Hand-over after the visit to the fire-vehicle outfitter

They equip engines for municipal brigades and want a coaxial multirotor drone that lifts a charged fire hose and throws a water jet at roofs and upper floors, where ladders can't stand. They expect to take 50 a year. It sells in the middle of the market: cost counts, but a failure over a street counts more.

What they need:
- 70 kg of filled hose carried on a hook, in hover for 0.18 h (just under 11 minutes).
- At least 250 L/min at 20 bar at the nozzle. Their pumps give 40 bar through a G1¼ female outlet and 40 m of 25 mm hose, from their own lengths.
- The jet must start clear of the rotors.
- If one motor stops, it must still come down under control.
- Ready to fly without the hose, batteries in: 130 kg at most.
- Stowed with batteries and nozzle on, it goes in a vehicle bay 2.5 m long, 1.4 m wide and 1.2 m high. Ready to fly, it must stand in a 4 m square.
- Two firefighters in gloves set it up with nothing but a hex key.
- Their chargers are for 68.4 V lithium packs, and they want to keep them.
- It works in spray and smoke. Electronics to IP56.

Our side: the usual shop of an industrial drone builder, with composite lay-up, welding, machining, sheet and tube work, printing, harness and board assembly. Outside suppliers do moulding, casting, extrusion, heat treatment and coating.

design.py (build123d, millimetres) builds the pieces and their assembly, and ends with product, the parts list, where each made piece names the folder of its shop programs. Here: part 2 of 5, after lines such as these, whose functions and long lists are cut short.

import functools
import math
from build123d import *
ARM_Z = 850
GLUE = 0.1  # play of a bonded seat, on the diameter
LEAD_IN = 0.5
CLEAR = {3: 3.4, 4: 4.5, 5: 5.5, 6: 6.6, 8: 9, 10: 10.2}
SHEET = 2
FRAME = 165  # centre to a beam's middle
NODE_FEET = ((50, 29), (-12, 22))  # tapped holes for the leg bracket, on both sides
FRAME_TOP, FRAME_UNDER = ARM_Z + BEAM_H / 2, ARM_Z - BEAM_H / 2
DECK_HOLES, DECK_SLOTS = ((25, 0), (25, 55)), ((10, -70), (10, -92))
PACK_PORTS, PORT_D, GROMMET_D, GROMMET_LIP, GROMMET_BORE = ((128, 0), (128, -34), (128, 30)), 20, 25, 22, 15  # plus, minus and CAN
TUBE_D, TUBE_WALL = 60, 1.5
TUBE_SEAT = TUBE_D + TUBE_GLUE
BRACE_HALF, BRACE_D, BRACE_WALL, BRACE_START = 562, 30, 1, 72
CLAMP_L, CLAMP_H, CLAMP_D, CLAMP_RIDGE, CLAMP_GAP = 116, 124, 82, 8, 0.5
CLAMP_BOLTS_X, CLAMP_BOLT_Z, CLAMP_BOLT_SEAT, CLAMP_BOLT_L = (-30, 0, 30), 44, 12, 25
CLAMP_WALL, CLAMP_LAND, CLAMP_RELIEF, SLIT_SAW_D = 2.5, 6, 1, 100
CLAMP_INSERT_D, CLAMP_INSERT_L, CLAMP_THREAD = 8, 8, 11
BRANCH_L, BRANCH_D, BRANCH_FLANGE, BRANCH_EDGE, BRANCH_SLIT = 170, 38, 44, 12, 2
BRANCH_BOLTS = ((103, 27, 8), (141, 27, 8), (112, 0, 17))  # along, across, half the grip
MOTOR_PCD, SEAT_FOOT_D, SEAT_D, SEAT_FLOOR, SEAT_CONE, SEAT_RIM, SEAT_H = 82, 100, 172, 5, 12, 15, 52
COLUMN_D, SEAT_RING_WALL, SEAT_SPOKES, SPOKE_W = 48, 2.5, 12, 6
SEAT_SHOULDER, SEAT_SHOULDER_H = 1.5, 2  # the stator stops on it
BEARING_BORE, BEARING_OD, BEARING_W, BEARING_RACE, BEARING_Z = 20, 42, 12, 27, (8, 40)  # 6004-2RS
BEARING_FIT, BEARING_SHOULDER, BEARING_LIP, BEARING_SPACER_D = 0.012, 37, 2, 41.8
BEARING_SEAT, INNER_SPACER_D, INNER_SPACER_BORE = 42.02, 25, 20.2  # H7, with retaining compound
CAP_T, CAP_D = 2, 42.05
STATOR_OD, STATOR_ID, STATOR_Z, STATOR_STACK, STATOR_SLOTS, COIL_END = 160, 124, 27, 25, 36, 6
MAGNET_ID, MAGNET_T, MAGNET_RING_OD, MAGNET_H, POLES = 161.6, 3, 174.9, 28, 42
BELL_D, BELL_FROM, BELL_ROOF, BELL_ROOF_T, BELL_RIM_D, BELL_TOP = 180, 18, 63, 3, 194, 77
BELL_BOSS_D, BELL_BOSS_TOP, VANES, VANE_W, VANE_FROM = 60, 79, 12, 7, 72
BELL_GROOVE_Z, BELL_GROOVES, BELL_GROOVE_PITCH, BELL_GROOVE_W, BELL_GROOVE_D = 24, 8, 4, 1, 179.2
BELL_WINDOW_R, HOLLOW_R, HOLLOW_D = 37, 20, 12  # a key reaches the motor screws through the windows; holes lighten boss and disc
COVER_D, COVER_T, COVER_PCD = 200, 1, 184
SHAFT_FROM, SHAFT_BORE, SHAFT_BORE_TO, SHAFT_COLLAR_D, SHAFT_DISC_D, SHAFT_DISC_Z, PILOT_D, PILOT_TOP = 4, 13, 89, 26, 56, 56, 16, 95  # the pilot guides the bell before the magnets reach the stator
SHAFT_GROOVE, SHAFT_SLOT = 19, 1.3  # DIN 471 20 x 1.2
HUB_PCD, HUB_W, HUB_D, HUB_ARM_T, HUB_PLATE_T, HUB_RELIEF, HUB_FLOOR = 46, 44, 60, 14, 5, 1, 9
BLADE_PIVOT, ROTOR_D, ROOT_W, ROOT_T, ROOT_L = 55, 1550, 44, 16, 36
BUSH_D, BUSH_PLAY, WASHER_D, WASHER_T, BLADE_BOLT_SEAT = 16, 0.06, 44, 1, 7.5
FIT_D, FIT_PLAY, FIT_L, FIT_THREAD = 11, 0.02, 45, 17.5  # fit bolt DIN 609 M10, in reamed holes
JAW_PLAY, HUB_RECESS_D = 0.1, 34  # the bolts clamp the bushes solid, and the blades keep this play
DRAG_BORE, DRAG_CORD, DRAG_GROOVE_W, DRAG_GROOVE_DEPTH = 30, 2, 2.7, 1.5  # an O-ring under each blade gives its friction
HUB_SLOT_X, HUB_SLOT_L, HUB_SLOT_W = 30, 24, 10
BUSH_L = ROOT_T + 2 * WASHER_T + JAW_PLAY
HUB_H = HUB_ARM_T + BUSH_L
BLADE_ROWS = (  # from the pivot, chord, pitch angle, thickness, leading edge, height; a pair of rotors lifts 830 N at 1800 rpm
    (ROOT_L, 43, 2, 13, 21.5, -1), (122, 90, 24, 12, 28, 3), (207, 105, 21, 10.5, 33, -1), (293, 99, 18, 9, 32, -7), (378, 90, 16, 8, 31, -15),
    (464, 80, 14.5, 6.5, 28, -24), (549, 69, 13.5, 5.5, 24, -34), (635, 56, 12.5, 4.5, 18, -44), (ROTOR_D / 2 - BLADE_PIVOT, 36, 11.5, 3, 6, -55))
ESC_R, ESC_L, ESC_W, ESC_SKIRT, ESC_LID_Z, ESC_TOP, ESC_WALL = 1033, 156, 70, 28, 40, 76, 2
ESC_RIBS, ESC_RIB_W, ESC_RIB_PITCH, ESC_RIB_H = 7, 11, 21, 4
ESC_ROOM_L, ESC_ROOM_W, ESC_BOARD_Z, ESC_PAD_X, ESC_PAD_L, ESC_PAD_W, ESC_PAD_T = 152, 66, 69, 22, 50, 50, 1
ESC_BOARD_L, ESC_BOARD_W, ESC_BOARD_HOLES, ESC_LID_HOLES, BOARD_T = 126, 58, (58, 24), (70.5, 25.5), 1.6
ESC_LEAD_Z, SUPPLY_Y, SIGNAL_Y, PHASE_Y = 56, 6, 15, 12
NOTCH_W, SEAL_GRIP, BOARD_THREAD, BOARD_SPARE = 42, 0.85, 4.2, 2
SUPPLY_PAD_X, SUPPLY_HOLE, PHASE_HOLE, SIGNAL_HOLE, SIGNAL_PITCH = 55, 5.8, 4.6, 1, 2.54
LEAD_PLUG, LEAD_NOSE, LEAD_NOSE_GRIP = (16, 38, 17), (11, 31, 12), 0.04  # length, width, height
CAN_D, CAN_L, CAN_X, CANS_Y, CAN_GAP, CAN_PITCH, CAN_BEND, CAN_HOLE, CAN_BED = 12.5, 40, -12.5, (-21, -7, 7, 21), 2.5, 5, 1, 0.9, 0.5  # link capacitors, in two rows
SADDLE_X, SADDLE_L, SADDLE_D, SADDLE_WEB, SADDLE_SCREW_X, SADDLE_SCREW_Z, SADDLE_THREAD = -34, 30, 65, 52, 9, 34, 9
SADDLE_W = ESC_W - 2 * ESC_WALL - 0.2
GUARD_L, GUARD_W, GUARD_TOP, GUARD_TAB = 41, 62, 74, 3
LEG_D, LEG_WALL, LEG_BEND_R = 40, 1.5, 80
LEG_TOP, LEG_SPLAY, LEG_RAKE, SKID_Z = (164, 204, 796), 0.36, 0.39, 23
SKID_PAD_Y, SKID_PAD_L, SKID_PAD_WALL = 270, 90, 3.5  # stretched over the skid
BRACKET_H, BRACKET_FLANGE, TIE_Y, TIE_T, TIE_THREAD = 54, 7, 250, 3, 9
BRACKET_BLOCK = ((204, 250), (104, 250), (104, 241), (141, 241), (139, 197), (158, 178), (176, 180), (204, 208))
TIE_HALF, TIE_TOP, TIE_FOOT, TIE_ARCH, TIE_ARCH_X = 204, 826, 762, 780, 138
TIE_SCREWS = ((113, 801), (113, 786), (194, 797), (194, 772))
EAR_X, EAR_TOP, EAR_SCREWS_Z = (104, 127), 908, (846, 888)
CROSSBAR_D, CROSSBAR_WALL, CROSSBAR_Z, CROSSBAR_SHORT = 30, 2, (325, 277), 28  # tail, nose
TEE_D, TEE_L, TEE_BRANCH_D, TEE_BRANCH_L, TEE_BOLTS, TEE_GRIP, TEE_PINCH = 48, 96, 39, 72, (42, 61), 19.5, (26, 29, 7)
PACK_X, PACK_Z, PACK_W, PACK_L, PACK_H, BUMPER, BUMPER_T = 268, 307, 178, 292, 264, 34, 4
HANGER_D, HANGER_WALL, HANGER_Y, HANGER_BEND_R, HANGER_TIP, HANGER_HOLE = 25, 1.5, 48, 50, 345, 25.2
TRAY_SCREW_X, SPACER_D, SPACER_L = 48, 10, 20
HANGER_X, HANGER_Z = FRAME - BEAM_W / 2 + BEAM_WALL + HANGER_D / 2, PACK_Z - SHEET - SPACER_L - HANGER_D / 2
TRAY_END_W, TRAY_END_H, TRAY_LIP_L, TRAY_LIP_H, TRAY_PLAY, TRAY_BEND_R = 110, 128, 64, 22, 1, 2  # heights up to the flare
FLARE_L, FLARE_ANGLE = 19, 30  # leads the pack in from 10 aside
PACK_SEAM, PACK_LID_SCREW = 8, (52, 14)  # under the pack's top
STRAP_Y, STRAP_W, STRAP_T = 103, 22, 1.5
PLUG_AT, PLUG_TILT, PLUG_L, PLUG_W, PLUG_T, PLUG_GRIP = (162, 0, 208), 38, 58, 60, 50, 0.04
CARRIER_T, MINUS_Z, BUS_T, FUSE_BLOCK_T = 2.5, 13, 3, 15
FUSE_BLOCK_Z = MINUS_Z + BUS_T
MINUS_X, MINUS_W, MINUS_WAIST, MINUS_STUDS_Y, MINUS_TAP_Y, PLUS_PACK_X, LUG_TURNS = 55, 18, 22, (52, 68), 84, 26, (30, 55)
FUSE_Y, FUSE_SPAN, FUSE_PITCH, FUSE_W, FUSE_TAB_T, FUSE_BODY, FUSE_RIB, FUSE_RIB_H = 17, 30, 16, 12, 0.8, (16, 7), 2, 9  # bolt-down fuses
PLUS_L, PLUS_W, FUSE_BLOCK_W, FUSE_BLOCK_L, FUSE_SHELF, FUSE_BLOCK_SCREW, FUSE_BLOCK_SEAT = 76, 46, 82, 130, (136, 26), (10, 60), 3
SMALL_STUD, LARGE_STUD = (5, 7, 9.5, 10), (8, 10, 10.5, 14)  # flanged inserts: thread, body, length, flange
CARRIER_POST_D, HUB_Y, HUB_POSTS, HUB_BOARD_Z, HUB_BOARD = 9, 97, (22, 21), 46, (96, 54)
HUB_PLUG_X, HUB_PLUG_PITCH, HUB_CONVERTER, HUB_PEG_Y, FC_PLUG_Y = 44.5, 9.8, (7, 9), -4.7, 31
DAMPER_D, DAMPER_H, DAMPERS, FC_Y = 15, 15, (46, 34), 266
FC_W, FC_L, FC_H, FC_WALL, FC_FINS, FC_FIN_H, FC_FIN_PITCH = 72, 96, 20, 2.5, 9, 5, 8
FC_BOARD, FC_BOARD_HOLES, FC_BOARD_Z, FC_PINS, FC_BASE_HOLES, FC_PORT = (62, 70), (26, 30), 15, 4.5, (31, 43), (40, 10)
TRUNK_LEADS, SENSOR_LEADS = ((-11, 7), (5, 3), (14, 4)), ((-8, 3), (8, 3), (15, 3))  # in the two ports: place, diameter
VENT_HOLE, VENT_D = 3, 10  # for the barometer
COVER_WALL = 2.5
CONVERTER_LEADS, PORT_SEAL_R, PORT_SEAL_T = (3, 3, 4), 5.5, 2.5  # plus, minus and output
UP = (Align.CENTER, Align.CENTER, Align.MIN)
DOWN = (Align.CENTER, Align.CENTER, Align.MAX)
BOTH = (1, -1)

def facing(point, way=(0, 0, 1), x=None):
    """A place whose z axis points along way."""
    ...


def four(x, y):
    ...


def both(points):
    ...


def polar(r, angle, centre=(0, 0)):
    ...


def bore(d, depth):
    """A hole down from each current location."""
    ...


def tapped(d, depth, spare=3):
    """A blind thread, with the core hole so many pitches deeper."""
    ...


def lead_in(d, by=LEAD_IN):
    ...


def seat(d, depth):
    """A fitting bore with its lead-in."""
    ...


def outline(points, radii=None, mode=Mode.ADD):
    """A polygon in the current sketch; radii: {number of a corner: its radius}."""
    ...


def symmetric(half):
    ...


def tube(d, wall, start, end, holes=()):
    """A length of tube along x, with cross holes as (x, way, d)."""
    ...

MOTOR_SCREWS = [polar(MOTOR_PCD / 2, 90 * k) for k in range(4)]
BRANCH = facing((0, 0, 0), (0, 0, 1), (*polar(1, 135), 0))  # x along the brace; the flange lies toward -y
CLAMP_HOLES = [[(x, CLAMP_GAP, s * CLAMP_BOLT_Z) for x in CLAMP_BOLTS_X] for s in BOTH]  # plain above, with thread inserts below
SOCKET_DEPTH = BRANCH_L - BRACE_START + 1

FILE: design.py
SLIT_CENTRE = (BRACE_START + 18, -BRACE_D / 2 - SLIT_SAW_D / 2 + 3)


def clamp_section(wall):
    radius, top, ridge = CLAMP_D / 2 - wall, CLAMP_H / 2 - wall, CLAMP_RIDGE - 0.6 * wall
    flank = polar(radius, math.degrees(math.atan2(top, ridge) - math.acos(radius / math.hypot(top, ridge))))
    with BuildSketch(Plane.YZ) as section:
        Circle(radius)
        outline([(0, top), (0, -top), (ridge, -top), (flank[0], -flank[1]), flank, (ridge, top)], {2: 3, 5: 3})
    return section.sketch


def clamp_room():
    """What the clamp's open side leaves free: the tube's bed, and the hollows between end walls, rib and bosses."""
    with BuildPart() as hollow:
        extrude(clamp_section(CLAMP_WALL), amount=CLAMP_L / 2 - CLAMP_LAND, both=True)
        Box(CLAMP_WALL + 1, 2 * CLAMP_D, CLAMP_H, mode=Mode.SUBTRACT)
        with BuildSketch(Plane.XZ):
            with Locations(*[(x, s * (CLAMP_BOLT_Z + 12)) for x in CLAMP_BOLTS_X for s in BOTH]):
                SlotCenterToCenter(24, 15, rotation=90)
        extrude(amount=CLAMP_D, both=True, mode=Mode.SUBTRACT)
        Cylinder(TUBE_D / 2, 2 * CLAMP_L, rotation=(0, 90, 0))
        Cylinder(TUBE_D / 2 + CLAMP_RELIEF, CLAMP_L - 2 * CLAMP_LAND, rotation=(0, 90, 0))  # only the end walls bear, over the sleeves in the tube
    return hollow.part


def clamp_casting():
    roof = polar(BRANCH_D / 2, 68)
    with BuildPart() as casting:
        extrude(clamp_section(0), amount=CLAMP_L / 2, both=True)
        with BuildSketch(Plane(origin=(0, 0, 0), x_dir=(*polar(1, 45), 0), z_dir=(*polar(1, 135), 0))):
            Circle(BRANCH_D / 2)
            outline([roof, (roof[0], -roof[1]), (BRANCH_FLANGE, -BRANCH_EDGE / 2), (BRANCH_FLANGE, BRANCH_EDGE / 2)], {2: 2, 3: 2})
        extrude(amount=BRANCH_L)
        with Locations(BRANCH):
            with Locations(Location((BRANCH_L + 6, -BRANCH_FLANGE - 6, 0), (0, 0, 45))):
                Box(60, 36, BRANCH_D, mode=Mode.SUBTRACT)
            with Locations(*[(x, -y, s * (grip + 10)) for x, y, grip in BRANCH_BOLTS for s in BOTH]):
                Cylinder(5, 20, mode=Mode.SUBTRACT)
        with Locations((0, CLAMP_GAP, 0)):
            Box(4 * CLAMP_L, CLAMP_L, 2 * CLAMP_H, align=(Align.CENTER, Align.MAX, Align.CENTER), mode=Mode.SUBTRACT)
        with BuildSketch(Plane.XZ.offset(-CLAMP_BOLT_SEAT)):  # seats of the bolts' heads
            with Locations(*[(x, CLAMP_BOLT_Z + 12) for x in CLAMP_BOLTS_X]):
                SlotCenterToCenter(24, 10, rotation=90)
        extrude(amount=-CLAMP_D / 2, mode=Mode.SUBTRACT)
        add(clamp_room(), mode=Mode.SUBTRACT)
    return casting.part


def make_brace_clamp():
    """Half of a clamp, on the +y side of the arm; its slit socket points to the next arm."""
    with BuildPart() as clamp:
        add(clamp_casting())
        with Locations(BRANCH):
            with Locations(facing((BRANCH_L, 0, 0), (1, 0, 0))):
                seat(BRACE_D, SOCKET_DEPTH)
                with Locations((0, 0, -SOCKET_DEPTH)):
                    Cone(0, BRACE_D / 2, 0.3 * BRACE_D, align=DOWN, mode=Mode.SUBTRACT)
            with Locations((SLIT_CENTRE[0] + BRANCH_L / 2, SLIT_CENTRE[1], 0)):
                Box(BRANCH_L, SLIT_SAW_D, BRANCH_SLIT, mode=Mode.SUBTRACT)
            with Locations(SLIT_CENTRE):
                Cylinder(SLIT_SAW_D / 2, BRANCH_SLIT, mode=Mode.SUBTRACT)
            with Locations(*[(x, -y, 0) for x, y, _ in BRANCH_BOLTS]):
                Cylinder(CLEAR[4] / 2, BRANCH_D, mode=Mode.SUBTRACT)
        with Locations(*[facing(mouth, (0, -1, 0)) for mouth in CLAMP_HOLES[0] + CLAMP_HOLES[1]]):
            bore(CLEAR[5], CLAMP_D / 2)
        with Locations(*[facing(mouth, (0, -1, 0)) for mouth in CLAMP_HOLES[1]]):
            tapped(CLAMP_INSERT_D, CLAMP_THREAD)
    return clamp.part


BRACE_HOLES = [(s * (BRACE_HALF - BRANCH_BOLTS[2][0]), (0, 0, 1), CLEAR[4]) for s in BOTH]


def make_brace():
    return tube(BRACE_D, BRACE_WALL, BRACE_START - BRACE_HALF, BRACE_HALF - BRACE_START, BRACE_HOLES)


# ---------------------------------------------------------------- motor
def turned(profile):
    """Revolves a half section of (radius, z) points about z, in the current part."""
    with BuildSketch(Plane.XZ) as section:
        outline(profile)
    revolve(section.sketch, Axis.Z)


def windows(count, inner, outer, spoke, radius, turn=0):
    """A ring of windows between straight spokes, the first spoke at turn."""
    with BuildSketch() as ring:
        Circle(outer)
        Circle(inner, mode=Mode.SUBTRACT)
        with PolarLocations(0, count, turn):
            Rectangle(outer + 1, spoke, align=(Align.MIN, Align.CENTER), mode=Mode.SUBTRACT)
        fillet(ring.vertices().filter_by(lambda v: abs(v.Y) > 1e-6), radius)
    return ring.sketch


SEAT_BORE_R, SEAT_RING_R = BEARING_SEAT / 2, (STATOR_ID - GLUE) / 2
SEAT_OUTSIDE = [(SEAT_FOOT_D / 2, 0), (SEAT_D / 2, SEAT_CONE), (SEAT_D / 2, SEAT_RIM), (SEAT_RING_R + SEAT_SHOULDER, SEAT_RIM), (SEAT_RING_R + SEAT_SHOULDER, STATOR_Z),
                (SEAT_RING_R, STATOR_Z), (SEAT_RING_R, SEAT_H - LEAD_IN), (SEAT_RING_R - LEAD_IN, SEAT_H), (COLUMN_D / 2, SEAT_H), (COLUMN_D / 2, SEAT_H + BEARING_LIP)]
SEAT_INSIDE = [(BEARING_SHOULDER / 2, SEAT_H + BEARING_LIP), (BEARING_SHOULDER / 2, SEAT_H), (SEAT_BORE_R, SEAT_H), (SEAT_BORE_R, LEAD_IN), (SEAT_BORE_R + LEAD_IN, 0)]


def make_stator_seat():
    with BuildPart() as hub:
        turned(SEAT_OUTSIDE + SEAT_INSIDE)
        with BuildSketch(Plane.XY.offset(SEAT_RIM)):
            Circle(SEAT_D / 2)
            Circle(SEAT_RING_R, mode=Mode.SUBTRACT)
        extrude(amount=STATOR_Z - SEAT_SHOULDER_H - SEAT_RIM, mode=Mode.SUBTRACT)
        with BuildSketch(Plane.XY.offset(SEAT_FLOOR)):
            Circle(SEAT_RING_R - SEAT_RING_WALL)
            Circle(COLUMN_D / 2, mode=Mode.SUBTRACT)
        extrude(amount=SEAT_H, mode=Mode.SUBTRACT)
        extrude(windows(4, COLUMN_D / 2 + 4, SEAT_RING_R - 7, 16, 6.5), amount=SEAT_FLOOR, mode=Mode.SUBTRACT)
        extrude(windows(SEAT_SPOKES, SEAT_RING_R + 4, SEAT_D / 2 - 3, SPOKE_W, 5.5, 180 / SEAT_SPOKES), amount=SEAT_RIM, mode=Mode.SUBTRACT)
        with Locations(*[(x, y, SEAT_FLOOR) for x, y in MOTOR_SCREWS]):
            bore(CLEAR[6], SEAT_FLOOR)
    return hub.part


def make_stator():
    """Wound core of the frameless motor set; the stack stands on z = 0."""
    with BuildPart() as stator:
        with BuildSketch():
            Circle(STATOR_OD / 2)
            Circle(STATOR_ID / 2, mode=Mode.SUBTRACT)
            with PolarLocations(STATOR_OD / 2, STATOR_SLOTS, 180 / STATOR_SLOTS):
                Rectangle(26, 2, mode=Mode.SUBTRACT)
        extrude(amount=STATOR_STACK)
        with Locations((0, 0, STATOR_STACK / 2)), PolarLocations((STATOR_OD + STATOR_ID) / 4 + 1, STATOR_SLOTS):
            Box(11, 9, STATOR_STACK + 2 * COIL_END)
    return stator.part


def make_magnet_ring():
    with BuildPart() as ring:
        with BuildSketch():
            Circle(MAGNET_RING_OD / 2)
            Circle(MAGNET_ID / 2 + MAGNET_T, mode=Mode.SUBTRACT)
            with PolarLocations(MAGNET_ID / 2, POLES):
                Rectangle(MAGNET_T + 0.5, 10, align=(Align.MIN, Align.CENTER))
        extrude(amount=MAGNET_H)
    return ring.part


MAGNET_Z = STATOR_Z + (STATOR_STACK - MAGNET_H) / 2
BELL_BORE_R, BELL_DECK = (MAGNET_RING_OD + GLUE) / 2, BELL_ROOF + BELL_ROOF_T
BELL_INSIDE = [(BELL_BORE_R + LEAD_IN, BELL_FROM), (BELL_BORE_R, BELL_FROM + LEAD_IN), (BELL_BORE_R, MAGNET_Z + MAGNET_H), (BELL_BORE_R - 1, MAGNET_Z + MAGNET_H),
               (BELL_BORE_R - 1, BELL_ROOF), (PILOT_D / 2 + LEAD_IN, BELL_ROOF), (PILOT_D / 2, BELL_ROOF + LEAD_IN), (PILOT_D / 2, BELL_BOSS_TOP)]
BELL_OUTSIDE = [(BELL_D / 2, BELL_FROM), (BELL_D / 2, BELL_ROOF - 4), (BELL_RIM_D / 2, BELL_ROOF + 1), (BELL_RIM_D / 2, BELL_TOP)]
BELL_PROFILE = [*BELL_INSIDE, (BELL_BOSS_D / 2, BELL_BOSS_TOP), (BELL_BOSS_D / 2, BELL_TOP), *reversed(BELL_OUTSIDE)]
HUB_SCREWS = [polar(HUB_PCD / 2, 45 + 90 * k) for k in range(4)]
COVER_SCREWS = [polar(COVER_PCD / 2, 30 + 90 * k) for k in range(4)]
HOLLOWS = [polar(HOLLOW_R, 90 * k) for k in range(4)]
BELL_GROOVES_Z = [BELL_GROOVE_Z + k * BELL_GROOVE_PITCH for k in range(BELL_GROOVES)]


def make_motor_bell():
    """Rotor shell; the vanes on its roof draw air through the windings."""
    with BuildPart() as bell:
        turned(BELL_PROFILE)
        with BuildSketch(Plane.XY.offset(BELL_DECK)):
            Circle(BELL_RIM_D / 2 + 1)
            Circle(BELL_BOSS_D / 2, mode=Mode.SUBTRACT)
            with PolarLocations(VANE_FROM + 20, VANES):
                SlotOverall(40, VANE_W, mode=Mode.SUBTRACT)
        extrude(amount=BELL_TOP - BELL_DECK, mode=Mode.SUBTRACT)
        extrude(Pos(0, 0, BELL_ROOF) * windows(VANES, BELL_WINDOW_R, BELL_BORE_R - 6, VANE_W + 1, 5.5), amount=BELL_ROOF_T, mode=Mode.SUBTRACT)
        with Locations(*[(x, y, BELL_BOSS_TOP) for x, y in HUB_SCREWS]):
            bore(CLEAR[6], BELL_BOSS_TOP - BELL_ROOF)
        with Locations(*[(x, y, BELL_BOSS_TOP) for x, y in HOLLOWS]):
            bore(HOLLOW_D, BELL_BOSS_TOP - BELL_ROOF)
        with BuildSketch(*[Plane.XY.offset(z) for z in BELL_GROOVES_Z]):
            Circle(BELL_RIM_D / 2)
            Circle(BELL_GROOVE_D / 2, mode=Mode.SUBTRACT)
        extrude(amount=BELL_GROOVE_W, mode=Mode.SUBTRACT)
        with Locations(*[(x, y, BELL_TOP) for x, y in COVER_SCREWS]):
            tapped(3, 6)
    return bell.part


def make_cooling_cover():
    with BuildPart() as cover:
        with BuildSketch():
            Circle(COVER_D / 2)
            Circle(BELL_BOSS_D / 2 + 0.5, mode=Mode.SUBTRACT)
            with Locations(*COVER_SCREWS):
                Circle(CLEAR[3] / 2, mode=Mode.SUBTRACT)
        extrude(amount=COVER_T)
    return cover.part


JOURNAL_R, PILOT_R = (BEARING_BORE + BEARING_FIT) / 2, (PILOT_D - 0.03) / 2
SHAFT_STEM = [(JOURNAL_R - LEAD_IN, SHAFT_FROM), (JOURNAL_R, SHAFT_FROM + LEAD_IN), (JOURNAL_R, BEARING_Z[1] + BEARING_W), (SHAFT_COLLAR_D / 2, BEARING_Z[1] + BEARING_W),
              (SHAFT_COLLAR_D / 2, SHAFT_DISC_Z), (SHAFT_DISC_D / 2, SHAFT_DISC_Z), (SHAFT_DISC_D / 2, BELL_ROOF)]
SHAFT_PILOT = [(PILOT_R, BELL_ROOF), (PILOT_R, PILOT_TOP - LEAD_IN), (PILOT_R - LEAD_IN, PILOT_TOP)]


def make_motor_shaft():
    """Its bore is blind, so that no rain runs through it to the bearings."""
    with BuildPart() as shaft:
        turned([(SHAFT_BORE / 2, SHAFT_FROM), *SHAFT_STEM, *SHAFT_PILOT, (0, PILOT_TOP), (0, SHAFT_BORE_TO), (SHAFT_BORE / 2, SHAFT_BORE_TO)])
        with BuildSketch(Plane.XY.offset(BEARING_Z[0])):
            Circle(BEARING_BORE)
            Circle(SHAFT_GROOVE / 2, mode=Mode.SUBTRACT)
        extrude(amount=-SHAFT_SLOT, mode=Mode.SUBTRACT)
        with Locations(*[(x, y, BELL_ROOF) for x, y in HUB_SCREWS]):
            bore(6, BELL_ROOF - SHAFT_DISC_Z)
        with Locations(*[(x, y, BELL_ROOF) for x, y in HOLLOWS]):
            bore(HOLLOW_D, BELL_ROOF - SHAFT_DISC_Z)
    return shaft.part


def make_bearing_cap():
    """Stands on the mount's table and backs the lower bearing's outer ring."""
    with BuildPart() as cap:
        Cylinder(CAP_D / 2, BEARING_Z[0], align=UP)
        chamfer(cap.edges().filter_by(GeomType.CIRCLE), LEAD_IN)
        with Locations((0, 0, BEARING_Z[0])):
            bore(BEARING_SHOULDER, BEARING_Z[0] - CAP_T)
    return cap.part


BEARING_SPAN = BEARING_Z[1] - BEARING_Z[0] - BEARING_W


def spacer(outer, inner):
    with BuildPart() as sleeve:
        Cylinder(outer / 2, BEARING_SPAN, align=UP)
        chamfer(sleeve.edges().filter_by(GeomType.CIRCLE), LEAD_IN)
        Cylinder(inner / 2, BEARING_SPAN, align=UP, mode=Mode.SUBTRACT)
    return sleeve.part


def make_bearing_spacer():
    return spacer(BEARING_SPACER_D, BEARING_SHOULDER)


def make_inner_spacer():
    """Between the inner rings, so that the shaft is pressed in against the lower one and not through the balls."""
    return spacer(INNER_SPACER_D, INNER_SPACER_BORE)


# ---------------------------------------------------------------- rotor
PIVOTS = both([(BLADE_PIVOT, 0)])


def hub_plan():
    with BuildSketch() as plan:
        SlotCenterToCenter(2 * BLADE_PIVOT, HUB_W)
        Circle(HUB_D / 2)
        fillet(plan.vertices().filter_by(lambda v: abs(v.X) < HUB_D / 2), 12)
    return plan.sketch


def make_rotor_hub():
    """Lower jaw of the blade clamp; the blades fold against its round middle."""
    with BuildPart() as hub:
        extrude(Pos(0, 0, HUB_RELIEF) * hub_plan(), amount=HUB_ARM_T - HUB_RELIEF)
        Cylinder(HUB_D / 2, HUB_H, align=UP)
        with BuildSketch():  # slots that hold the bolts' heads
            with Locations(*both([(BLADE_PIVOT + 5, 0)])):
                SlotOverall(58, 16.2)
        extrude(amount=BLADE_BOLT_SEAT, mode=Mode.SUBTRACT)
        with BuildSketch(Plane.XY.offset(HUB_ARM_T)):
            with Locations(*PIVOTS):
                Circle((DRAG_BORE + DRAG_CORD + DRAG_GROOVE_W) / 2)
                Circle((DRAG_BORE + DRAG_CORD - DRAG_GROOVE_W) / 2, mode=Mode.SUBTRACT)
        extrude(amount=-DRAG_GROOVE_DEPTH, mode=Mode.SUBTRACT)
        with Locations((0, 0, HUB_H)):
            bore(PILOT_D, HUB_H)
            bore(HUB_RECESS_D, HUB_H - HUB_FLOOR)
            with Locations(*HOLLOWS):
                bore(HOLLOW_D, HUB_H - HUB_FLOOR)
            with Locations(*HUB_SCREWS):
                bore(CLEAR[6], HUB_H)
            with Locations(*PIVOTS):
                bore(FIT_D, HUB_H)
    return hub.part


def make_hub_plate():
    """Upper jaw of the blade clamp; the hub screws hold it on the boss, and the blade bolts on the bushes."""
    with BuildPart() as plate:
        with BuildSketch():
            add(hub_plan())
            for d, points in ((CLEAR[6], HUB_SCREWS), (FIT_D, PIVOTS), (24, [(0, 0)])):
                with Locations(*points):
                    Circle(d / 2, mode=Mode.SUBTRACT)
            with Locations(*both([(HUB_SLOT_X, 0)])):
                SlotOverall(HUB_SLOT_L, HUB_SLOT_W, mode=Mode.SUBTRACT)
        extrude(amount=HUB_PLATE_T)
    return plate.part


def ring(outer, inner, high):
    with BuildPart() as piece:
        Cylinder(outer / 2, high, align=UP)
        Cylinder(inner / 2, high, align=UP, mode=Mode.SUBTRACT)
    return piece.part


def make_blade_bush():
    with BuildPart() as bush:
        Cylinder((BUSH_D - BUSH_PLAY) / 2, BUSH_L)
        chamfer(bush.edges().filter_by(GeomType.CIRCLE), LEAD_IN)
        Cylinder(FIT_D / 2, 2 * ROOT_T, mode=Mode.SUBTRACT)
    return bush.part


def make_friction_washer():
    return ring(WASHER_D, BUSH_D + 0.2, WASHER_T)


def make_drag_ring():
    with BuildPart() as o_ring:
        Torus((DRAG_BORE + DRAG_CORD) / 2, DRAG_CORD / 2)
    return o_ring.part


def aerofoil(x, chord, pitch, thick, lead, z):
    """A cambered section across the blade, its leading edge toward +y."""
    c, s = polar(1, pitch)

    def side(sign):
        poles = ((0, 0), (0, 0.62 * sign * thick), (0.45 * chord, 0.05 * chord + 0.62 * sign * thick), (chord, 0.5 * sign))
        return [Vector(x, lead - back * c - up * s, z - (back - 0.35 * chord) * s + up * c) for back, up in poles]
    return Face(Wire([Edge.make_bezier(*side(1)), Edge.make_line(side(1)[-1], side(-1)[-1]), Edge.make_bezier(*side(-1))]))


@functools.cache
def make_blade_ccw():
    with BuildPart() as blade:
        loft([aerofoil(*row) for row in BLADE_ROWS])
        with BuildSketch():
            Circle(ROOT_W / 2)
            Rectangle(ROOT_L, ROOT_W, align=(Align.MIN, Align.CENTER))
            Circle(BUSH_D / 2, mode=Mode.SUBTRACT)
        extrude(amount=ROOT_T / 2, both=True)
    return blade.part


def make_blade_cw():
    return mirror(make_blade_ccw(), Plane.XZ)


# ---------------------------------------------------------------- speed controller
ESC_SEAT = ESC_LID_Z + SHEET
SADDLE_SCREWS = [(s * SADDLE_SCREW_X, side) for side in BOTH for s in BOTH]


def room(length, width, post, radius):
    """Plan of a case's inside: a rectangle with a screw post in each corner."""
    x, y, px, py = length / 2, width / 2, post[0] - 4.5, post[1] - 4.5
    quarter = [(x, py), (px, py), (px, y)]
    half = quarter + [(-a, b) for a, b in reversed(quarter)]
    with BuildSketch() as plan:
        outline(half + [(a, -b) for a, b in reversed(half)], dict.fromkeys(range(12), radius))
    return plan.sketch


def make_controller_case():
    """Ribbed tub, open toward the tube, with a notch in each end for a socket."""
    roof = ESC_TOP - ESC_WALL
    with BuildPart() as case:
        with BuildSketch(Plane.XY.offset(ESC_SKIRT)):
            RectangleRounded(ESC_L, ESC_W, 2)
        extrude(amount=ESC_TOP + ESC_RIB_H - ESC_SKIRT)
        with Locations(*[(ESC_RIB_W - ESC_L / 2 + k * ESC_RIB_PITCH, 0, ESC_TOP) for k in range(ESC_RIBS)]):
            Box(ESC_RIB_PITCH - ESC_RIB_W, ESC_W, ESC_RIB_H, align=(Align.MIN, Align.CENTER, Align.MIN), mode=Mode.SUBTRACT)
        with Locations((ESC_L / 2, 0, ESC_TOP)):
            Box(ESC_RIB_W, ESC_W, ESC_RIB_H, align=(Align.MAX, Align.CENTER, Align.MIN), mode=Mode.SUBTRACT)
        with Locations((0, 0, ESC_SEAT)):
            Box(ESC_L, ESC_W - 2 * ESC_WALL, ESC_SEAT, align=DOWN, mode=Mode.SUBTRACT)
        extrude(room(ESC_ROOM_L, ESC_ROOM_W, ESC_LID_HOLES, 4.2), amount=ESC_BOARD_Z, mode=Mode.SUBTRACT)
        with BuildSketch(Plane.XY.offset(ESC_BOARD_Z)):  # the board lies on the four corner ledges and on the filler between them
            RectangleRounded(2 * ESC_BOARD_HOLES[0] - 9, ESC_ROOM_W, 4.2)
        extrude(amount=ESC_PAD_T, mode=Mode.SUBTRACT)
        with BuildSketch(Plane.XY.offset(ESC_BOARD_Z)):  # room for the pins; the roof stays thick over the bridge
            pad_from, pad_to, ledge, end = ESC_PAD_X - ESC_PAD_L / 2, ESC_PAD_X + ESC_PAD_L / 2, 4.5 - ESC_BOARD_HOLES[0], ESC_ROOM_L / 2
            for start, stop, width in ((-end, pad_from - 1, 2 * ESC_BOARD_HOLES[1] - 8), (pad_to + 1, end, 2 * ESC_BOARD_HOLES[1] - 8), (ledge, pad_from - 1, ESC_ROOM_W)):
                with Locations(((start + stop) / 2, 0)):
                    RectangleRounded(stop - start, width, 4.2)
        extrude(amount=roof - ESC_BOARD_Z, mode=Mode.SUBTRACT)
        with Locations(*[facing((x, y, ESC_SEAT), (0, 0, -1)) for x, y in four(*ESC_LID_HOLES)]):
            tapped(3, 9)
        with Locations(*[facing((x, y, ESC_BOARD_Z), (0, 0, -1)) for x, y in four(*ESC_BOARD_HOLES)]):
            tapped(3, BOARD_THREAD, BOARD_SPARE)
        Box(ESC_L, NOTCH_W, ESC_BOARD_Z, align=UP, mode=Mode.SUBTRACT)
        with Locations(*[facing((SADDLE_X + x, side * ESC_W / 2, SADDLE_SCREW_Z), (0, side, 0)) for x, side in SADDLE_SCREWS]):
            bore(CLEAR[4], ESC_WALL)
    return case.part


def plate(length, width, radius, thick, holes):
    """A flat rectangle with holes as (d, points)."""
    with BuildPart() as flat:
        with BuildSketch():
            RectangleRounded(length, width, radius)
            for d, points in holes:
                with Locations(*points):
                    Circle(d / 2, mode=Mode.SUBTRACT)
        extrude(amount=thick)
    return flat.part


def make_controller_lid():
    return plate(ESC_L, ESC_W - 2 * ESC_WALL - 0.4, 1, SHEET, [(CLEAR[3], four(*ESC_LID_HOLES))])


SUPPLY_PINS, PHASE_PINS = [(-SUPPLY_PAD_X, s * SUPPLY_Y) for s in BOTH], [(-SUPPLY_PAD_X, k * PHASE_Y) for k in (-1, 0, 1)]  # of a socket in the inner end
SIGNAL_PINS = [(-SUPPLY_PAD_X + (k - 2) * SIGNAL_PITCH, SIGNAL_Y) for k in range(4)]
CANS = [(s, y) for s in BOTH for y in CANS_Y]  # the way each lies from the middle of the bank, and its place across
CAN_Z = ESC_SEAT + CAN_BED + CAN_D / 2
PINS_TOP = ESC_BOARD_Z + 1.5


def make_controller_board():
    """It hangs face down, so its y is the case's -y."""
    cans = [(CAN_X + s * (CAN_GAP - CAN_BEND), y + t * CAN_PITCH / 2) for s, y in CANS for t in BOTH]
    return plate(ESC_BOARD_L, ESC_BOARD_W, 3, BOARD_T, [(3.2, four(*ESC_BOARD_HOLES)), (SUPPLY_HOLE, SUPPLY_PINS), (PHASE_HOLE, [(-x, y) for x, y in PHASE_PINS]),
                                                         (SIGNAL_HOLE, [(x, -y) for x, y in SIGNAL_PINS]), (CAN_HOLE, cans)])


def plug_nose(grip):
    """Section of a plug's nose; two cut corners key it."""
    _, wide, high = (v / 2 + grip / 2 for v in LEAD_NOSE)
    outline(symmetric([(wide, -high), (wide, high - 3), (wide - 3, high)]))


def board_socket(pins):
    """Fills the notch in the case's inner end; its legs, as (hole, points), are soldered in the board."""
    face, back = -ESC_L / 2, 3 - SUPPLY_PAD_X
    with BuildPart() as socket:
        with Locations((face, 0, ESC_SEAT)):
            Box(ESC_WALL, NOTCH_W, ESC_BOARD_Z - ESC_SEAT, align=(Align.MIN, Align.CENTER, Align.MIN))
        with Locations((face, 0, ESC_LEAD_Z)):
            Box(LEAD_NOSE[0] + 3, LEAD_PLUG[1] - 2, LEAD_PLUG[2], align=(Align.MIN, Align.CENTER, Align.CENTER))
            Box(back - face + 1, LEAD_PLUG[1] - 2, 7, align=(Align.MIN, Align.CENTER, Align.MIN))
        for hole, points in pins:
            with Locations(*[(x, y, PINS_TOP) for x, y in points]):
                Cylinder(hole / 2 - 0.1, PINS_TOP - ESC_LEAD_Z - 1, align=DOWN)
        with BuildSketch(Plane.YZ.offset(face).shift_origin((face, 0, ESC_LEAD_Z))):
            plug_nose(0)
        extrude(amount=LEAD_NOSE[0] + 0.5, mode=Mode.SUBTRACT)
    return socket.part


def make_supply_socket():
    return board_socket(((SUPPLY_HOLE, SUPPLY_PINS), (SIGNAL_HOLE, SIGNAL_PINS)))


def make_phase_socket():
    return board_socket(((PHASE_HOLE, PHASE_PINS),))


def make_lead_plug():
    """Its nose points along +x from its shoulder at the origin."""
    with BuildPart() as plug:
        Box(*LEAD_PLUG, align=(Align.MAX, Align.CENTER, Align.CENTER))
        fillet(plug.edges().filter_by(Axis.X), 3)
        with BuildSketch(Plane.YZ):
            plug_nose(LEAD_NOSE_GRIP)
        extrude(amount=LEAD_NOSE[0])
    return plug.part


def make_link_capacitor():
    """Lies along +x; its leads are bent up into the board."""
    with BuildPart() as can:
        with Locations((CAN_GAP, 0, CAN_Z)):
            Cylinder(CAN_D / 2, CAN_L, rotation=(0, 90, 0), align=UP)
        with Locations(*[(CAN_GAP, s * CAN_PITCH / 2, CAN_Z) for s in BOTH]):
            Box(CAN_BEND + 0.3, 0.6, 0.6, align=(Align.MAX, Align.CENTER, Align.CENTER))
        with Locations(*[(CAN_GAP - CAN_BEND, s * CAN_PITCH / 2, CAN_Z) for s in BOTH]):
            Cylinder(0.28, PINS_TOP - CAN_Z, align=UP)
    return can.part


def make_capacitor_bed():
    """A layer of the gap filler, which holds the cans on the lid and cools them."""
    with BuildPart() as bed:
        with Locations((CAN_X, 0, ESC_SEAT)):
            Box(2 * (CAN_GAP + CAN_L) - 10, 2 * CANS_Y[-1] + 6, CAN_BED, align=UP)
    return bed.part


def make_gap_filler():
    """Dispensed and cured in place: the board is too slender to press a pad."""
    return plate(ESC_PAD_L, ESC_PAD_W, 2, ESC_PAD_T, [])


def make_phase_guard():
    """Hood over the motor's plug and leads; its tab shares the lid's screws, and its foot clears the transport fork's jaws. Origin: the case's outer end."""
    under = ESC_LID_Z - GUARD_TAB
    with BuildPart() as guard:
        with BuildSketch(Plane.XZ):
            outline([(0.3, under), (GUARD_L - 22, under), (GUARD_L - 15, ESC_LID_Z + 4), (GUARD_L, ESC_LID_Z + 4), (GUARD_L, GUARD_TOP - 3),
                     (GUARD_L - 4, GUARD_TOP), (22, GUARD_TOP), (18, GUARD_TOP - 4), (12, GUARD_TOP - 4), (9, GUARD_TOP + 2), (0.3, GUARD_TOP + 2)])
        extrude(amount=GUARD_W / 2, both=True)
        with BuildSketch(Plane.YZ):
            with Locations((0, (ESC_LID_Z + GUARD_TOP - 6.5) / 2)):
                RectangleRounded(GUARD_W - 2 * COVER_WALL, GUARD_TOP - 6.5 - ESC_LID_Z, 3)
        extrude(amount=GUARD_L, mode=Mode.SUBTRACT)
        with Locations((0.3, 0, under)):
            Box(14, GUARD_W, GUARD_TAB, align=(Align.MAX, Align.CENTER, Align.MIN))
        with Locations(*[(ESC_LID_HOLES[0] - ESC_L / 2, s * ESC_LID_HOLES[1], ESC_LID_Z) for s in BOTH]):
            bore(CLEAR[3], GUARD_TAB)
    return guard.part

def make_controller_saddle():
    """Bonded on the tube; one controller stands on it and one hangs under it."""
    step = SADDLE_SCREW_Z - 6
    with BuildPart() as saddle:
        with BuildSketch(Plane.XY) as section:
            Circle(SADDLE_D / 2)
            with Locations((0, (ESC_LID_Z + step) / 2), (0, -(ESC_LID_Z + step) / 2)):
                Rectangle(SADDLE_W, ESC_LID_Z - step)
            Rectangle(SADDLE_WEB, 2 * ESC_LID_Z)
            fillet(section.vertices().filter_by(lambda v: abs(abs(v.X) - SADDLE_WEB / 2) < 0.1), 4.2)
        extrude(amount=SADDLE_L / 2, both=True)
        with Locations((0, 0, SADDLE_L / 2)):
            seat(TUBE_SEAT, SADDLE_L)
        with Locations(*[facing((side * SADDLE_W / 2, s * SADDLE_SCREW_Z, z), (side, 0, 0)) for z, side in SADDLE_SCREWS for s in BOTH]):
            tapped(4, SADDLE_THREAD)
    return saddle.part


# ---------------------------------------------------------------- landing gear
def leg_at(z, sx=1, sy=1):
    drop = LEG_TOP[2] - z
    return Vector(sx * (LEG_TOP[0] + LEG_SPLAY * drop), sy * (LEG_TOP[1] + LEG_RAKE * drop), z)


LEG_WAY = (leg_at(0) - leg_at(LEG_TOP[2])).normalized()
GEAR_H = (LEG_TOP[2] - SKID_Z) * math.hypot(1, LEG_SPLAY)  # in the frame's own plane
GEAR_CORNERS = [(LEG_TOP[1], GEAR_H), (leg_at(SKID_Z).Y, 0), (-leg_at(SKID_Z).Y, 0), (-LEG_TOP[1], GEAR_H)]
TEE_ANGLE = math.degrees(math.asin(LEG_WAY.X))  # how far the crossbar is off square to the leg


def bent_tube(corners, radius, d, wall):
    """Sweeps a tube along a line of (x, y) corners, in the current part."""
    with BuildLine() as path:
        FilletPolyline(*corners, radius=radius)
    line = path.wire()
    with BuildSketch(Plane(line @ 0, z_dir=line % 0)) as section:
        Circle(d / 2)
        Circle(d / 2 - wall, mode=Mode.SUBTRACT)
    sweep(section.sketch, line)


def make_gear_frame():
    """Two legs and a skid, bent from one tube."""
    with BuildPart() as frame:
        bent_tube(GEAR_CORNERS, LEG_BEND_R, LEG_D, LEG_WALL)
    return frame.part


def make_skid_pad():
    return tube(2 * SKID_Z, SKID_PAD_WALL, -SKID_PAD_L / 2, SKID_PAD_L / 2)


def on_node(x, y):
    """A point of a node, in the frame's plan, from the node's middle."""
    return (x - y) / math.sqrt(2), (x + y) / math.sqrt(2)


BRACKET_SCREWS = [on_node(NODE_FEET[0][0], -NODE_FEET[0][1]), on_node(NODE_FEET[1][0], -NODE_FEET[1][1]), on_node(*NODE_FEET[1])]
BRACKET_ORIGIN = Vector(FRAME, FRAME, FRAME_UNDER)


@functools.cache
def make_leg_bracket_right():
    """Bolted under a node; the leg is bonded in its slanted bore."""
    block = [(x - FRAME, y - FRAME) for x, y in BRACKET_BLOCK]
    with BuildPart() as bracket:
        with BuildSketch() as plan:
            outline(block, {3: 9, 4: 12, 5: 12, 6: 12, 7: 12})
        extrude(amount=-BRACKET_H)
        with BuildSketch() as flange:
            with Locations(*BRACKET_SCREWS):
                Circle(8)
            with Locations((6, 48)):
                Circle(30)
            make_hull()
            add(plan.sketch)
            fillet(flange.vertices().sort_by_distance((*block[-1], 0))[0], 12)
        extrude(amount=-BRACKET_FLANGE)
        with Locations(facing(Vector(LEG_TOP) - BRACKET_ORIGIN, -LEG_WAY)):
            bore(LEG_D + 2 * GLUE, 2 * BRACKET_H)
        with Locations(*BRACKET_SCREWS):
            bore(CLEAR[6], BRACKET_FLANGE)
        with Locations(*[facing((x - FRAME, TIE_Y - FRAME, z - FRAME_UNDER), (0, 1, 0)) for x, z in TIE_SCREWS]):
            tapped(5, TIE_THREAD)
    return bracket.part


def make_leg_bracket_left():
    return mirror(make_leg_bracket_right(), Plane.YZ)


def tie_plate(top, holes):
    """Ties two leg brackets together; its y is the height over the frame's underside."""
    half = [(TIE_ARCH_X - 16, TIE_ARCH), (TIE_ARCH_X + 16, TIE_FOOT), (TIE_HALF, TIE_FOOT), (TIE_HALF - 3, FRAME_UNDER), *top]
    with BuildPart() as tie:
        with BuildSketch() as flat:
            outline(symmetric([(x, z - FRAME_UNDER) for x, z in half]))
            fillet(flat.vertices(), 4)
            for d, points in ((CLEAR[5], TIE_SCREWS), *holes):
                with Locations(*both([(x, z - FRAME_UNDER) for x, z in points])):
                    Circle(d / 2, mode=Mode.SUBTRACT)
        extrude(amount=TIE_T)
    return tie.part


EAR_SCREWS = [(sum(EAR_X) / 2 - 2, z) for z in EAR_SCREWS_Z]


def make_tail_tie():
    return tie_plate([(TIE_HALF - 16, TIE_TOP), (EAR_X[1], TIE_TOP), (EAR_X[1], EAR_TOP), (EAR_X[0], EAR_TOP), (EAR_X[0], TIE_TOP)], [(CLEAR[4], EAR_SCREWS)])


def make_nose_tie():
    return tie_plate([(TIE_HALF - 16, TIE_TOP)], [])


def make_leg_tee():
    """Its socket lies along -x; the leg runs through it, and the slit ring is pinched on the leg."""
    leg, (along, out, grip) = Location((0, 0, 0), (0, 0, TEE_ANGLE)), TEE_PINCH
    with BuildPart() as tee:
        with Locations(leg):
            Cylinder(TEE_D / 2, TEE_L, rotation=(90, 0, 0))
            with Locations(*[(out - 3, s * along, 0) for s in BOTH]):
                Box(18, 16, 2 * grip)
        Cylinder(TEE_BRANCH_D / 2, TEE_BRANCH_L, rotation=(0, -90, 0), align=UP)
        with BuildSketch():
            outline([(-TEE_BRANCH_L + 14, 16), (-TEE_BRANCH_L + 14, -16), (-6, -44), (-32, 36)])
        extrude(amount=2.5, both=True)
        with Locations(*[(-x, 0, 0) for x in TEE_BOLTS]):
            Cylinder(5, 2 * TEE_GRIP)
        with Locations(facing((-TEE_BRANCH_L, 0, 0), (-1, 0, 0))):
            seat(CROSSBAR_D + 0.2, TEE_BRANCH_L - CROSSBAR_SHORT + 0.5)
        with Locations(leg):
            Cylinder(LEG_D / 2, 2 * TEE_L, rotation=(90, 0, 0), mode=Mode.SUBTRACT)
            with Locations(*[facing((0, s * TEE_L / 2, 0), (0, s, 0)) for s in BOTH]):
                lead_in(LEG_D)
            Box(LEG_D, TEE_L, 2, align=(Align.MIN, Align.CENTER, Align.CENTER), mode=Mode.SUBTRACT)
            with Locations(*[(out, s * along, 0) for s in BOTH]):
                Cylinder(CLEAR[4] / 2, 2 * grip, mode=Mode.SUBTRACT)
        with Locations(*[(-x, 0, 0) for x in TEE_BOLTS]):
            Cylinder(CLEAR[4] / 2, TEE_D, mode=Mode.SUBTRACT)
    return tee.part


def crossbar_sizes(z):
    half = leg_at(z).X
    return CROSSBAR_D, CROSSBAR_WALL, CROSSBAR_SHORT - half, half - CROSSBAR_SHORT, [(s * (half - x), (0, 0, 1), CLEAR[4]) for x in TEE_BOLTS for s in BOTH]


def make_tail_crossbar():
    return tube(*crossbar_sizes(CROSSBAR_Z[0]))


def make_nose_crossbar():
    return tube(*crossbar_sizes(CROSSBAR_Z[1]))


# ---------------------------------------------------------------- cradles and packs
HANGER_CORNERS = [(0, FRAME_TOP - 0.5 - HANGER_Z), (0, 0), (HANGER_TIP - HANGER_X, 0)]
HANGER_HOLES = [((0, ARM_Z - HANGER_Z, 0), (1, 0, 0), CLEAR[5]), *(((PACK_X + s * TRAY_SCREW_X - HANGER_X, 0, 0), (0, 1, 0), CLEAR[5]) for s in BOTH)]


def make_hanger():
    with BuildPart() as hanger:
        bent_tube(HANGER_CORNERS, HANGER_BEND_R, HANGER_D, HANGER_WALL)
        for point, way, d in HANGER_HOLES:
            with Locations(facing(point, way)):
                Cylinder(d / 2, HANGER_D + 2, mode=Mode.SUBTRACT)
    return hanger.part


def make_hanger_cap():
    """Its three thin ribs are larger than the tube's bore."""
    inside = HANGER_D / 2 - HANGER_WALL
    with BuildPart() as cap:
        Cylinder(HANGER_D / 2, 3, align=UP)
        fillet(cap.edges().sort_by(Axis.Z)[-1], 2)
        Cylinder(inside - 1.5, 11, align=DOWN)
        with Locations(*[(0, 0, -z) for z in (4, 7, 10)]):
            Cylinder(inside + 0.2, 0.8)
        bore(2 * inside - 5.5, 11)
    return cap.part


TRAY_X, TRAY_Y = PACK_W / 2 + TRAY_PLAY - TRAY_BEND_R, PACK_L / 2 + TRAY_PLAY - TRAY_BEND_R  # where the bends begin
TRAY_WALLS = [(turn + more, *wall) for turn in (0, 180) for more, wall in ((0, (TRAY_X, TRAY_LIP_L, TRAY_LIP_H)), (90, (TRAY_Y, TRAY_END_W, TRAY_END_H)))]


def tray_floor():
    with BuildSketch() as floor:
        Rectangle(2 * TRAY_X, 2 * (PACK_L / 2 + BUMPER_T - BUMPER) - 2)
        Rectangle(TRAY_END_W, 2 * TRAY_Y)
        with Locations(*four(TRAY_SCREW_X, HANGER_Y)):
            Circle(CLEAR[5] / 2, mode=Mode.SUBTRACT)
        RectangleRounded(70, 170, 15, mode=Mode.SUBTRACT)
    return floor.sketch


def flare(width):
    """The top of a wall, bent outward about the y axis."""
    with BuildPart() as top:
        with BuildSketch():
            with Locations((-TRAY_BEND_R, 0)):
                Rectangle(SHEET, width, align=(Align.MAX, Align.CENTER))
        revolve(axis=Axis.Y, revolution_arc=FLARE_ANGLE)
        with BuildSketch(Plane.YZ.rotated((0, FLARE_ANGLE, 0)).offset(-TRAY_BEND_R)):
            outline([(-width / 2, 0), (width / 2, 0), (width / 2, FLARE_L), (-width / 2, FLARE_L)], {2: 8, 3: 8})
        extrude(amount=-SHEET)
    return top.part


def make_pack_tray():
    with BuildPart() as tray:
        extrude(tray_floor(), amount=SHEET)
        for turn, start, width, high in TRAY_WALLS:
            outer = TRAY_BEND_R + SHEET
            with BuildSketch(Plane.XZ.rotated((0, 0, turn))):
                with Locations((start, outer)):
                    Circle(outer)
                    Circle(TRAY_BEND_R, mode=Mode.SUBTRACT)
                    Rectangle(outer, outer, align=(Align.MIN, Align.MAX), mode=Mode.INTERSECT)
            extrude(amount=width / 2, both=True)
            with BuildSketch(Plane.YZ.rotated((0, 0, turn)).offset(start + TRAY_BEND_R)):
                outline([(-width / 2, outer), (width / 2, outer), (width / 2, high), (-width / 2, high)])
            extrude(amount=SHEET)
            with Locations(Rot(0, 0, turn) * Pos(start + outer + TRAY_BEND_R, 0, high)):
                add(flare(width))
    return tray.part


def make_pack_case():
    """Aluminium case with corner posts; it stands on z = 0."""
    with BuildPart() as case:
        Box(PACK_W, PACK_L, PACK_H, align=UP)
        chamfer(case.edges().group_by(Axis.Z)[0], 2)
        Box(140, 200, 4, align=UP, mode=Mode.SUBTRACT)
        with BuildSketch(Plane.XY.offset(PACK_H - PACK_SEAM)):  # seam of the lid
            Rectangle(PACK_W + 2, PACK_L + 2)
            Rectangle(PACK_W - 2, PACK_L - 2, mode=Mode.SUBTRACT)
        extrude(amount=1, mode=Mode.SUBTRACT)
        with Locations(*[facing((x, y, PACK_H - PACK_LID_SCREW[1]), (0, y, 0)) for x, y in four(PACK_LID_SCREW[0], PACK_L / 2)]):
            bore(5, 1)
        with Locations(*[(x, y, PACK_H / 2) for x, y in four(PACK_W / 2 - 10, PACK_L / 2 - 10)]):
            Box(25, 25, PACK_H - 2 * (BUMPER - BUMPER_T))
        with Locations(*[facing((x, y, PACK_H / 2 + s * 38), (0, y, 0)) for x, y in four(PACK_W / 2 - 10, PACK_L / 2 + 2.5) for s in BOTH]):
            bore(6, 2)
    return case.part


def make_pack_bumper():
    """Covers the case's corner at the origin."""
    with BuildPart() as bumper:
        with Locations((BUMPER_T,) * 3):
            Box(BUMPER, BUMPER, BUMPER, align=(Align.MAX,) * 3)
        fillet(bumper.edges().filter_by(lambda e: sum(v > BUMPER_T - 0.1 for v in e.center()) == 2), 6)
        Box(BUMPER, BUMPER, BUMPER, align=(Align.MAX,) * 3, mode=Mode.SUBTRACT)
    return bumper.part


PLUG_PLACE = Location(PLUG_AT, (0, -PLUG_TILT, 0))  # the mating face, from the middle of the pack's foot


def make_pack_socket():
    """Power and CAN socket on the pack's outer wall, in the pack's coordinates."""
    with BuildPart() as socket:
        with Locations(PLUG_PLACE):
            Box(PLUG_T + 6, PLUG_W + 6, 30, align=DOWN)
        chamfer(socket.edges(), 4)
        with BuildSketch(Plane.XZ):
            outline([(PACK_W / 2, PLUG_AT[2] - 42), (PLUG_AT[0] - 2, PLUG_AT[2] - 34), (PLUG_AT[0] - 16, PLUG_AT[2] - 18), (PACK_W / 2, PLUG_AT[2] - 10)])
        extrude(amount=PLUG_W / 2 - 6, both=True)
        with Locations(PLUG_PLACE):
            Box(PLUG_T - 16, PLUG_W - 16, 16, align=DOWN, mode=Mode.SUBTRACT)
    return socket.part


def make_pack_plug():
    with BuildPart() as plug:
        with BuildSketch():
            RectangleRounded(PLUG_T, PLUG_W, 6)
        with BuildSketch(Plane.XY.offset(PLUG_L - 22)):
            RectangleRounded(PLUG_T, PLUG_W, 6)
        with BuildSketch(Plane.XY.offset(PLUG_L)):
            RectangleRounded(PLUG_T - 20, PLUG_W - 12, 6)
        loft(ruled=True)
        Box(PLUG_T - 16 + PLUG_GRIP, PLUG_W - 16 + PLUG_GRIP, 15, align=DOWN)
    return plug.part


def make_pack_strap():
    """Drawn tight round pack and tray by its cam buckle; the loose tail hangs in loops."""
    left, low = PACK_W / 2, -SHEET
    with BuildPart() as strap:
        with BuildSketch(Plane.XZ):
            with Locations((left, 95)):
                Ellipse(42, 88)
                Ellipse(42 - 2 * STRAP_T, 88 - 2 * STRAP_T, mode=Mode.SUBTRACT)
            with Locations((-12, low)):
                Ellipse(74, 38)
                Ellipse(74 - 2 * STRAP_T, 38 - 2 * STRAP_T, mode=Mode.SUBTRACT)
            with Locations((0, (PACK_H + low) / 2)):
                RectangleRounded(PACK_W + 2 * STRAP_T, PACK_H - low + 2 * STRAP_T, STRAP_T)
            with Locations((-left - 5, 50)):
                RectangleRounded(10, 40, 3)
            with Locations((0, (PACK_H + low) / 2)):
                Rectangle(PACK_W, PACK_H - low, mode=Mode.SUBTRACT)
        extrude(amount=STRAP_W / 2, both=True)
    return strap.part


# ---------------------------------------------------------------- bus and avionics
QUADRANTS = [(1, -1), (-1, -1), (-1, 1), (1, 1)]  # of the four arms; the bus hangs upside down, so its +y is the tail
FUSE_END_Y = FUSE_Y + FUSE_SPAN
FUSES = [(sx * k * FUSE_PITCH, sy) for sx, sy in QUADRANTS for k in (1, 2)] + [(0, s) for s in BOTH]  # place and side: eight controllers, two converters
FUSE_FEEDS, FUSE_ENDS = ([(x, side * y) for x, side in FUSES] for y in (FUSE_Y, FUSE_END_Y))
MINUS_STUDS = [(sx * MINUS_X, sy * y) for sx, sy in QUADRANTS for y in MINUS_STUDS_Y] + both([(MINUS_X, MINUS_TAP_Y)])
MINUS_PACK_STUDS, PLUS_PACK_STUDS = [(s * MINUS_X, -s * PACK_PORTS[1][1]) for s in BOTH], both([(PLUS_PACK_X, 0)])
MINUS_ENDS = (-MINUS_STUDS_Y[-1] - MINUS_W / 2, MINUS_TAP_Y + MINUS_W / 2)
HUB_SCREWS_AT = [(x, HUB_Y + y) for x, y in four(*HUB_POSTS)]
PILOT_HOLE = 2.3  # for 2.9 thread-forming screws


def make_minus_bus_plate():
    """An H: its waist passes under the fuse block, and its studs lie open on both sides."""
    inner, outer = MINUS_X - MINUS_W / 2, MINUS_X + MINUS_W / 2
    half = [(inner, -MINUS_WAIST / 2), (inner, MINUS_ENDS[0]), (outer, MINUS_ENDS[0]), (outer, MINUS_ENDS[1]), (inner, MINUS_ENDS[1]), (inner, MINUS_WAIST / 2)]
    with BuildPart() as bus:
        with BuildSketch() as flat:
            outline(symmetric(half))
            fillet(flat.vertices(), 3)
            for d, points in ((CLEAR[5], MINUS_STUDS), (CLEAR[8], MINUS_PACK_STUDS)):
                with Locations(*points):
                    Circle(d / 2, mode=Mode.SUBTRACT)
        extrude(amount=BUS_T)
    return bus.part


def make_plus_bus_plate():
    return plate(PLUS_L, PLUS_W, 3, BUS_T, [(CLEAR[5], FUSE_FEEDS), (CLEAR[8], PLUS_PACK_STUDS)])


def insert_holes(stud, points, z):
    """Blind seats for flanged inserts, which end flush."""
    _, body, length, flange = stud
    with Locations(*[(x, y, z) for x, y in points]):
        bore(body, length)
        bore(flange + 0.4, 1)


def make_bus_carrier():
    """Its plate is sealed to the deck and closes the slots there; its bosses carry the minus plate, the fuse block and the hub board."""
    posts = [*((x, y, FUSE_BLOCK_Z) for x, y in four(*FUSE_BLOCK_SCREW)), *((x, y, HUB_BOARD_Z) for x, y in HUB_SCREWS_AT)]
    deck_screws = [(x, -y) for x, y in both(DECK_HOLES)]
    side, end = MINUS_X + MINUS_W / 2, HUB_Y + HUB_POSTS[1] + 7
    with BuildPart() as carrier:
        with BuildSketch() as plan:
            outline(symmetric([(side, MINUS_ENDS[0]), (side, MINUS_ENDS[1]), (HUB_POSTS[0] + 7, end)]))
            fillet(plan.vertices(), 6)
        extrude(amount=CARRIER_T)
        for d, points in ((SMALL_STUD[3] + 3, MINUS_STUDS), (LARGE_STUD[3] + 3, MINUS_PACK_STUDS), (CARRIER_POST_D, deck_screws)):
            with Locations(*points):
                Cylinder(d / 2, MINUS_Z, align=UP)
        for x, y, z in posts:
            with Locations((x, y, z)):
                Cylinder(CARRIER_POST_D / 2, z, align=DOWN)
                bore(PILOT_HOLE, 11)
        insert_holes(SMALL_STUD, MINUS_STUDS, MINUS_Z)
        insert_holes(LARGE_STUD, MINUS_PACK_STUDS, MINUS_Z)
        with Locations(*[facing((x, y, 0), (0, 0, -1)) for x, y in deck_screws]):
            bore(PILOT_HOLE, 9)
    return carrier.part


def make_fuse_block():
    """The barrier between the poles: it covers the minus plate wherever the plus plate, a fuse or a plus lug lies over it."""
    row = FUSE_END_Y - 7
    with BuildPart() as block:
        with BuildSketch():
            RectangleRounded(FUSE_BLOCK_W, 2 * (FUSE_END_Y + 8), 4)
            RectangleRounded(2 * FUSE_BLOCK_SCREW[0] + 12, FUSE_BLOCK_L, 4)
            RectangleRounded(*FUSE_SHELF, 4)
        extrude(amount=FUSE_BLOCK_T)
        with Locations(*[(0, s * (row + 7.5), FUSE_BLOCK_T) for s in BOTH]):
            Box(FUSE_BLOCK_W - 2, 15, BUS_T, align=UP)
        with Locations(*[(x, y, FUSE_BLOCK_T) for k in (0.5, 1.5) for x, y in four(k * FUSE_PITCH, FUSE_Y + FUSE_SPAN / 2)]):
            Box(FUSE_RIB, FUSE_BODY[0], FUSE_RIB_H, align=UP)
        with BuildSketch():  # hollows
            with Locations(*[(0, s * (FUSE_Y + FUSE_SPAN / 2)) for s in BOTH]):
                RectangleRounded(FUSE_BLOCK_W - 6, FUSE_SPAN - 13, 3)
            with Locations(*both([(MINUS_X - 3, 0)])):
                RectangleRounded(26, FUSE_SHELF[1] - 6, 3)
        extrude(amount=FUSE_BLOCK_T - 4, mode=Mode.SUBTRACT)
        insert_holes(SMALL_STUD, FUSE_FEEDS, FUSE_BLOCK_T)
        insert_holes(SMALL_STUD, FUSE_ENDS, FUSE_BLOCK_T + BUS_T)
        insert_holes(LARGE_STUD, PLUS_PACK_STUDS, FUSE_BLOCK_T)
        with Locations(*[(x, y, FUSE_BLOCK_T) for x, y in four(*FUSE_BLOCK_SCREW)]):
            bore(3.2, FUSE_BLOCK_T)
            bore(7, FUSE_BLOCK_T - FUSE_BLOCK_SEAT)
    return block.part


def make_fuse():
    """Its tabs lie on z = 0, along y."""
    with BuildPart() as fuse:
        add(plate(FUSE_W, FUSE_SPAN + 11, 2, FUSE_TAB_T, [(CLEAR[5], [(0, s * FUSE_SPAN / 2) for s in BOTH])]))
        with Locations((0, 0, 1)):
            Box(FUSE_W, FUSE_BODY[0] - 1, FUSE_BODY[1])
    return fuse.part


def make_hub_board():
    return plate(*HUB_BOARD, 4, BOARD_T, [(3.2, four(*HUB_POSTS)), (3, both([(HUB_CONVERTER[0], HUB_PEG_Y)]))])


def port_seal(leads):
    """Fills a port of the flight case; the leads, as (place across, diameter), are drawn tight through it."""
    return plate(*FC_PORT, 0.5, FC_WALL, [(SEAL_GRIP * d, [(x, 0)]) for x, d in leads])


def make_trunk_seal():
    return port_seal(TRUNK_LEADS)


def make_sensor_seal():
    return port_seal(SENSOR_LEADS)


BEAM_LEADS = [(polar(PORT_SEAL_R, 90 + s * (30 + 60 * k)), d) for s in (-1, 1) for k, d in enumerate(CONVERTER_LEADS)]


def make_beam_seal():
    """Fills the tail beam's outer port round the converters' six leads."""
    with BuildPart() as seal:
        with BuildSketch():
            Circle((PORT_D - GLUE) / 2)
            for point, d in BEAM_LEADS:
                with Locations(point):
                    Circle(SEAL_GRIP * d / 2, mode=Mode.SUBTRACT)
        extrude(amount=PORT_SEAL_T)
    return seal.part


def make_vent_patch():
    with BuildPart() as patch:
        Cylinder(VENT_D / 2, 0.4, align=UP)
    return patch.part


def make_flight_board():
    return plate(*FC_BOARD, 3, BOARD_T, [(3.2, four(*FC_BOARD_HOLES))])


def make_flight_base():
    return plate(2 * DAMPERS[0] + 16, FC_L, 6, SHEET, [(CLEAR[4], four(*DAMPERS)), (CLEAR[3], four(*FC_BASE_HOLES)), (VENT_HOLE, [(0, 0)])])
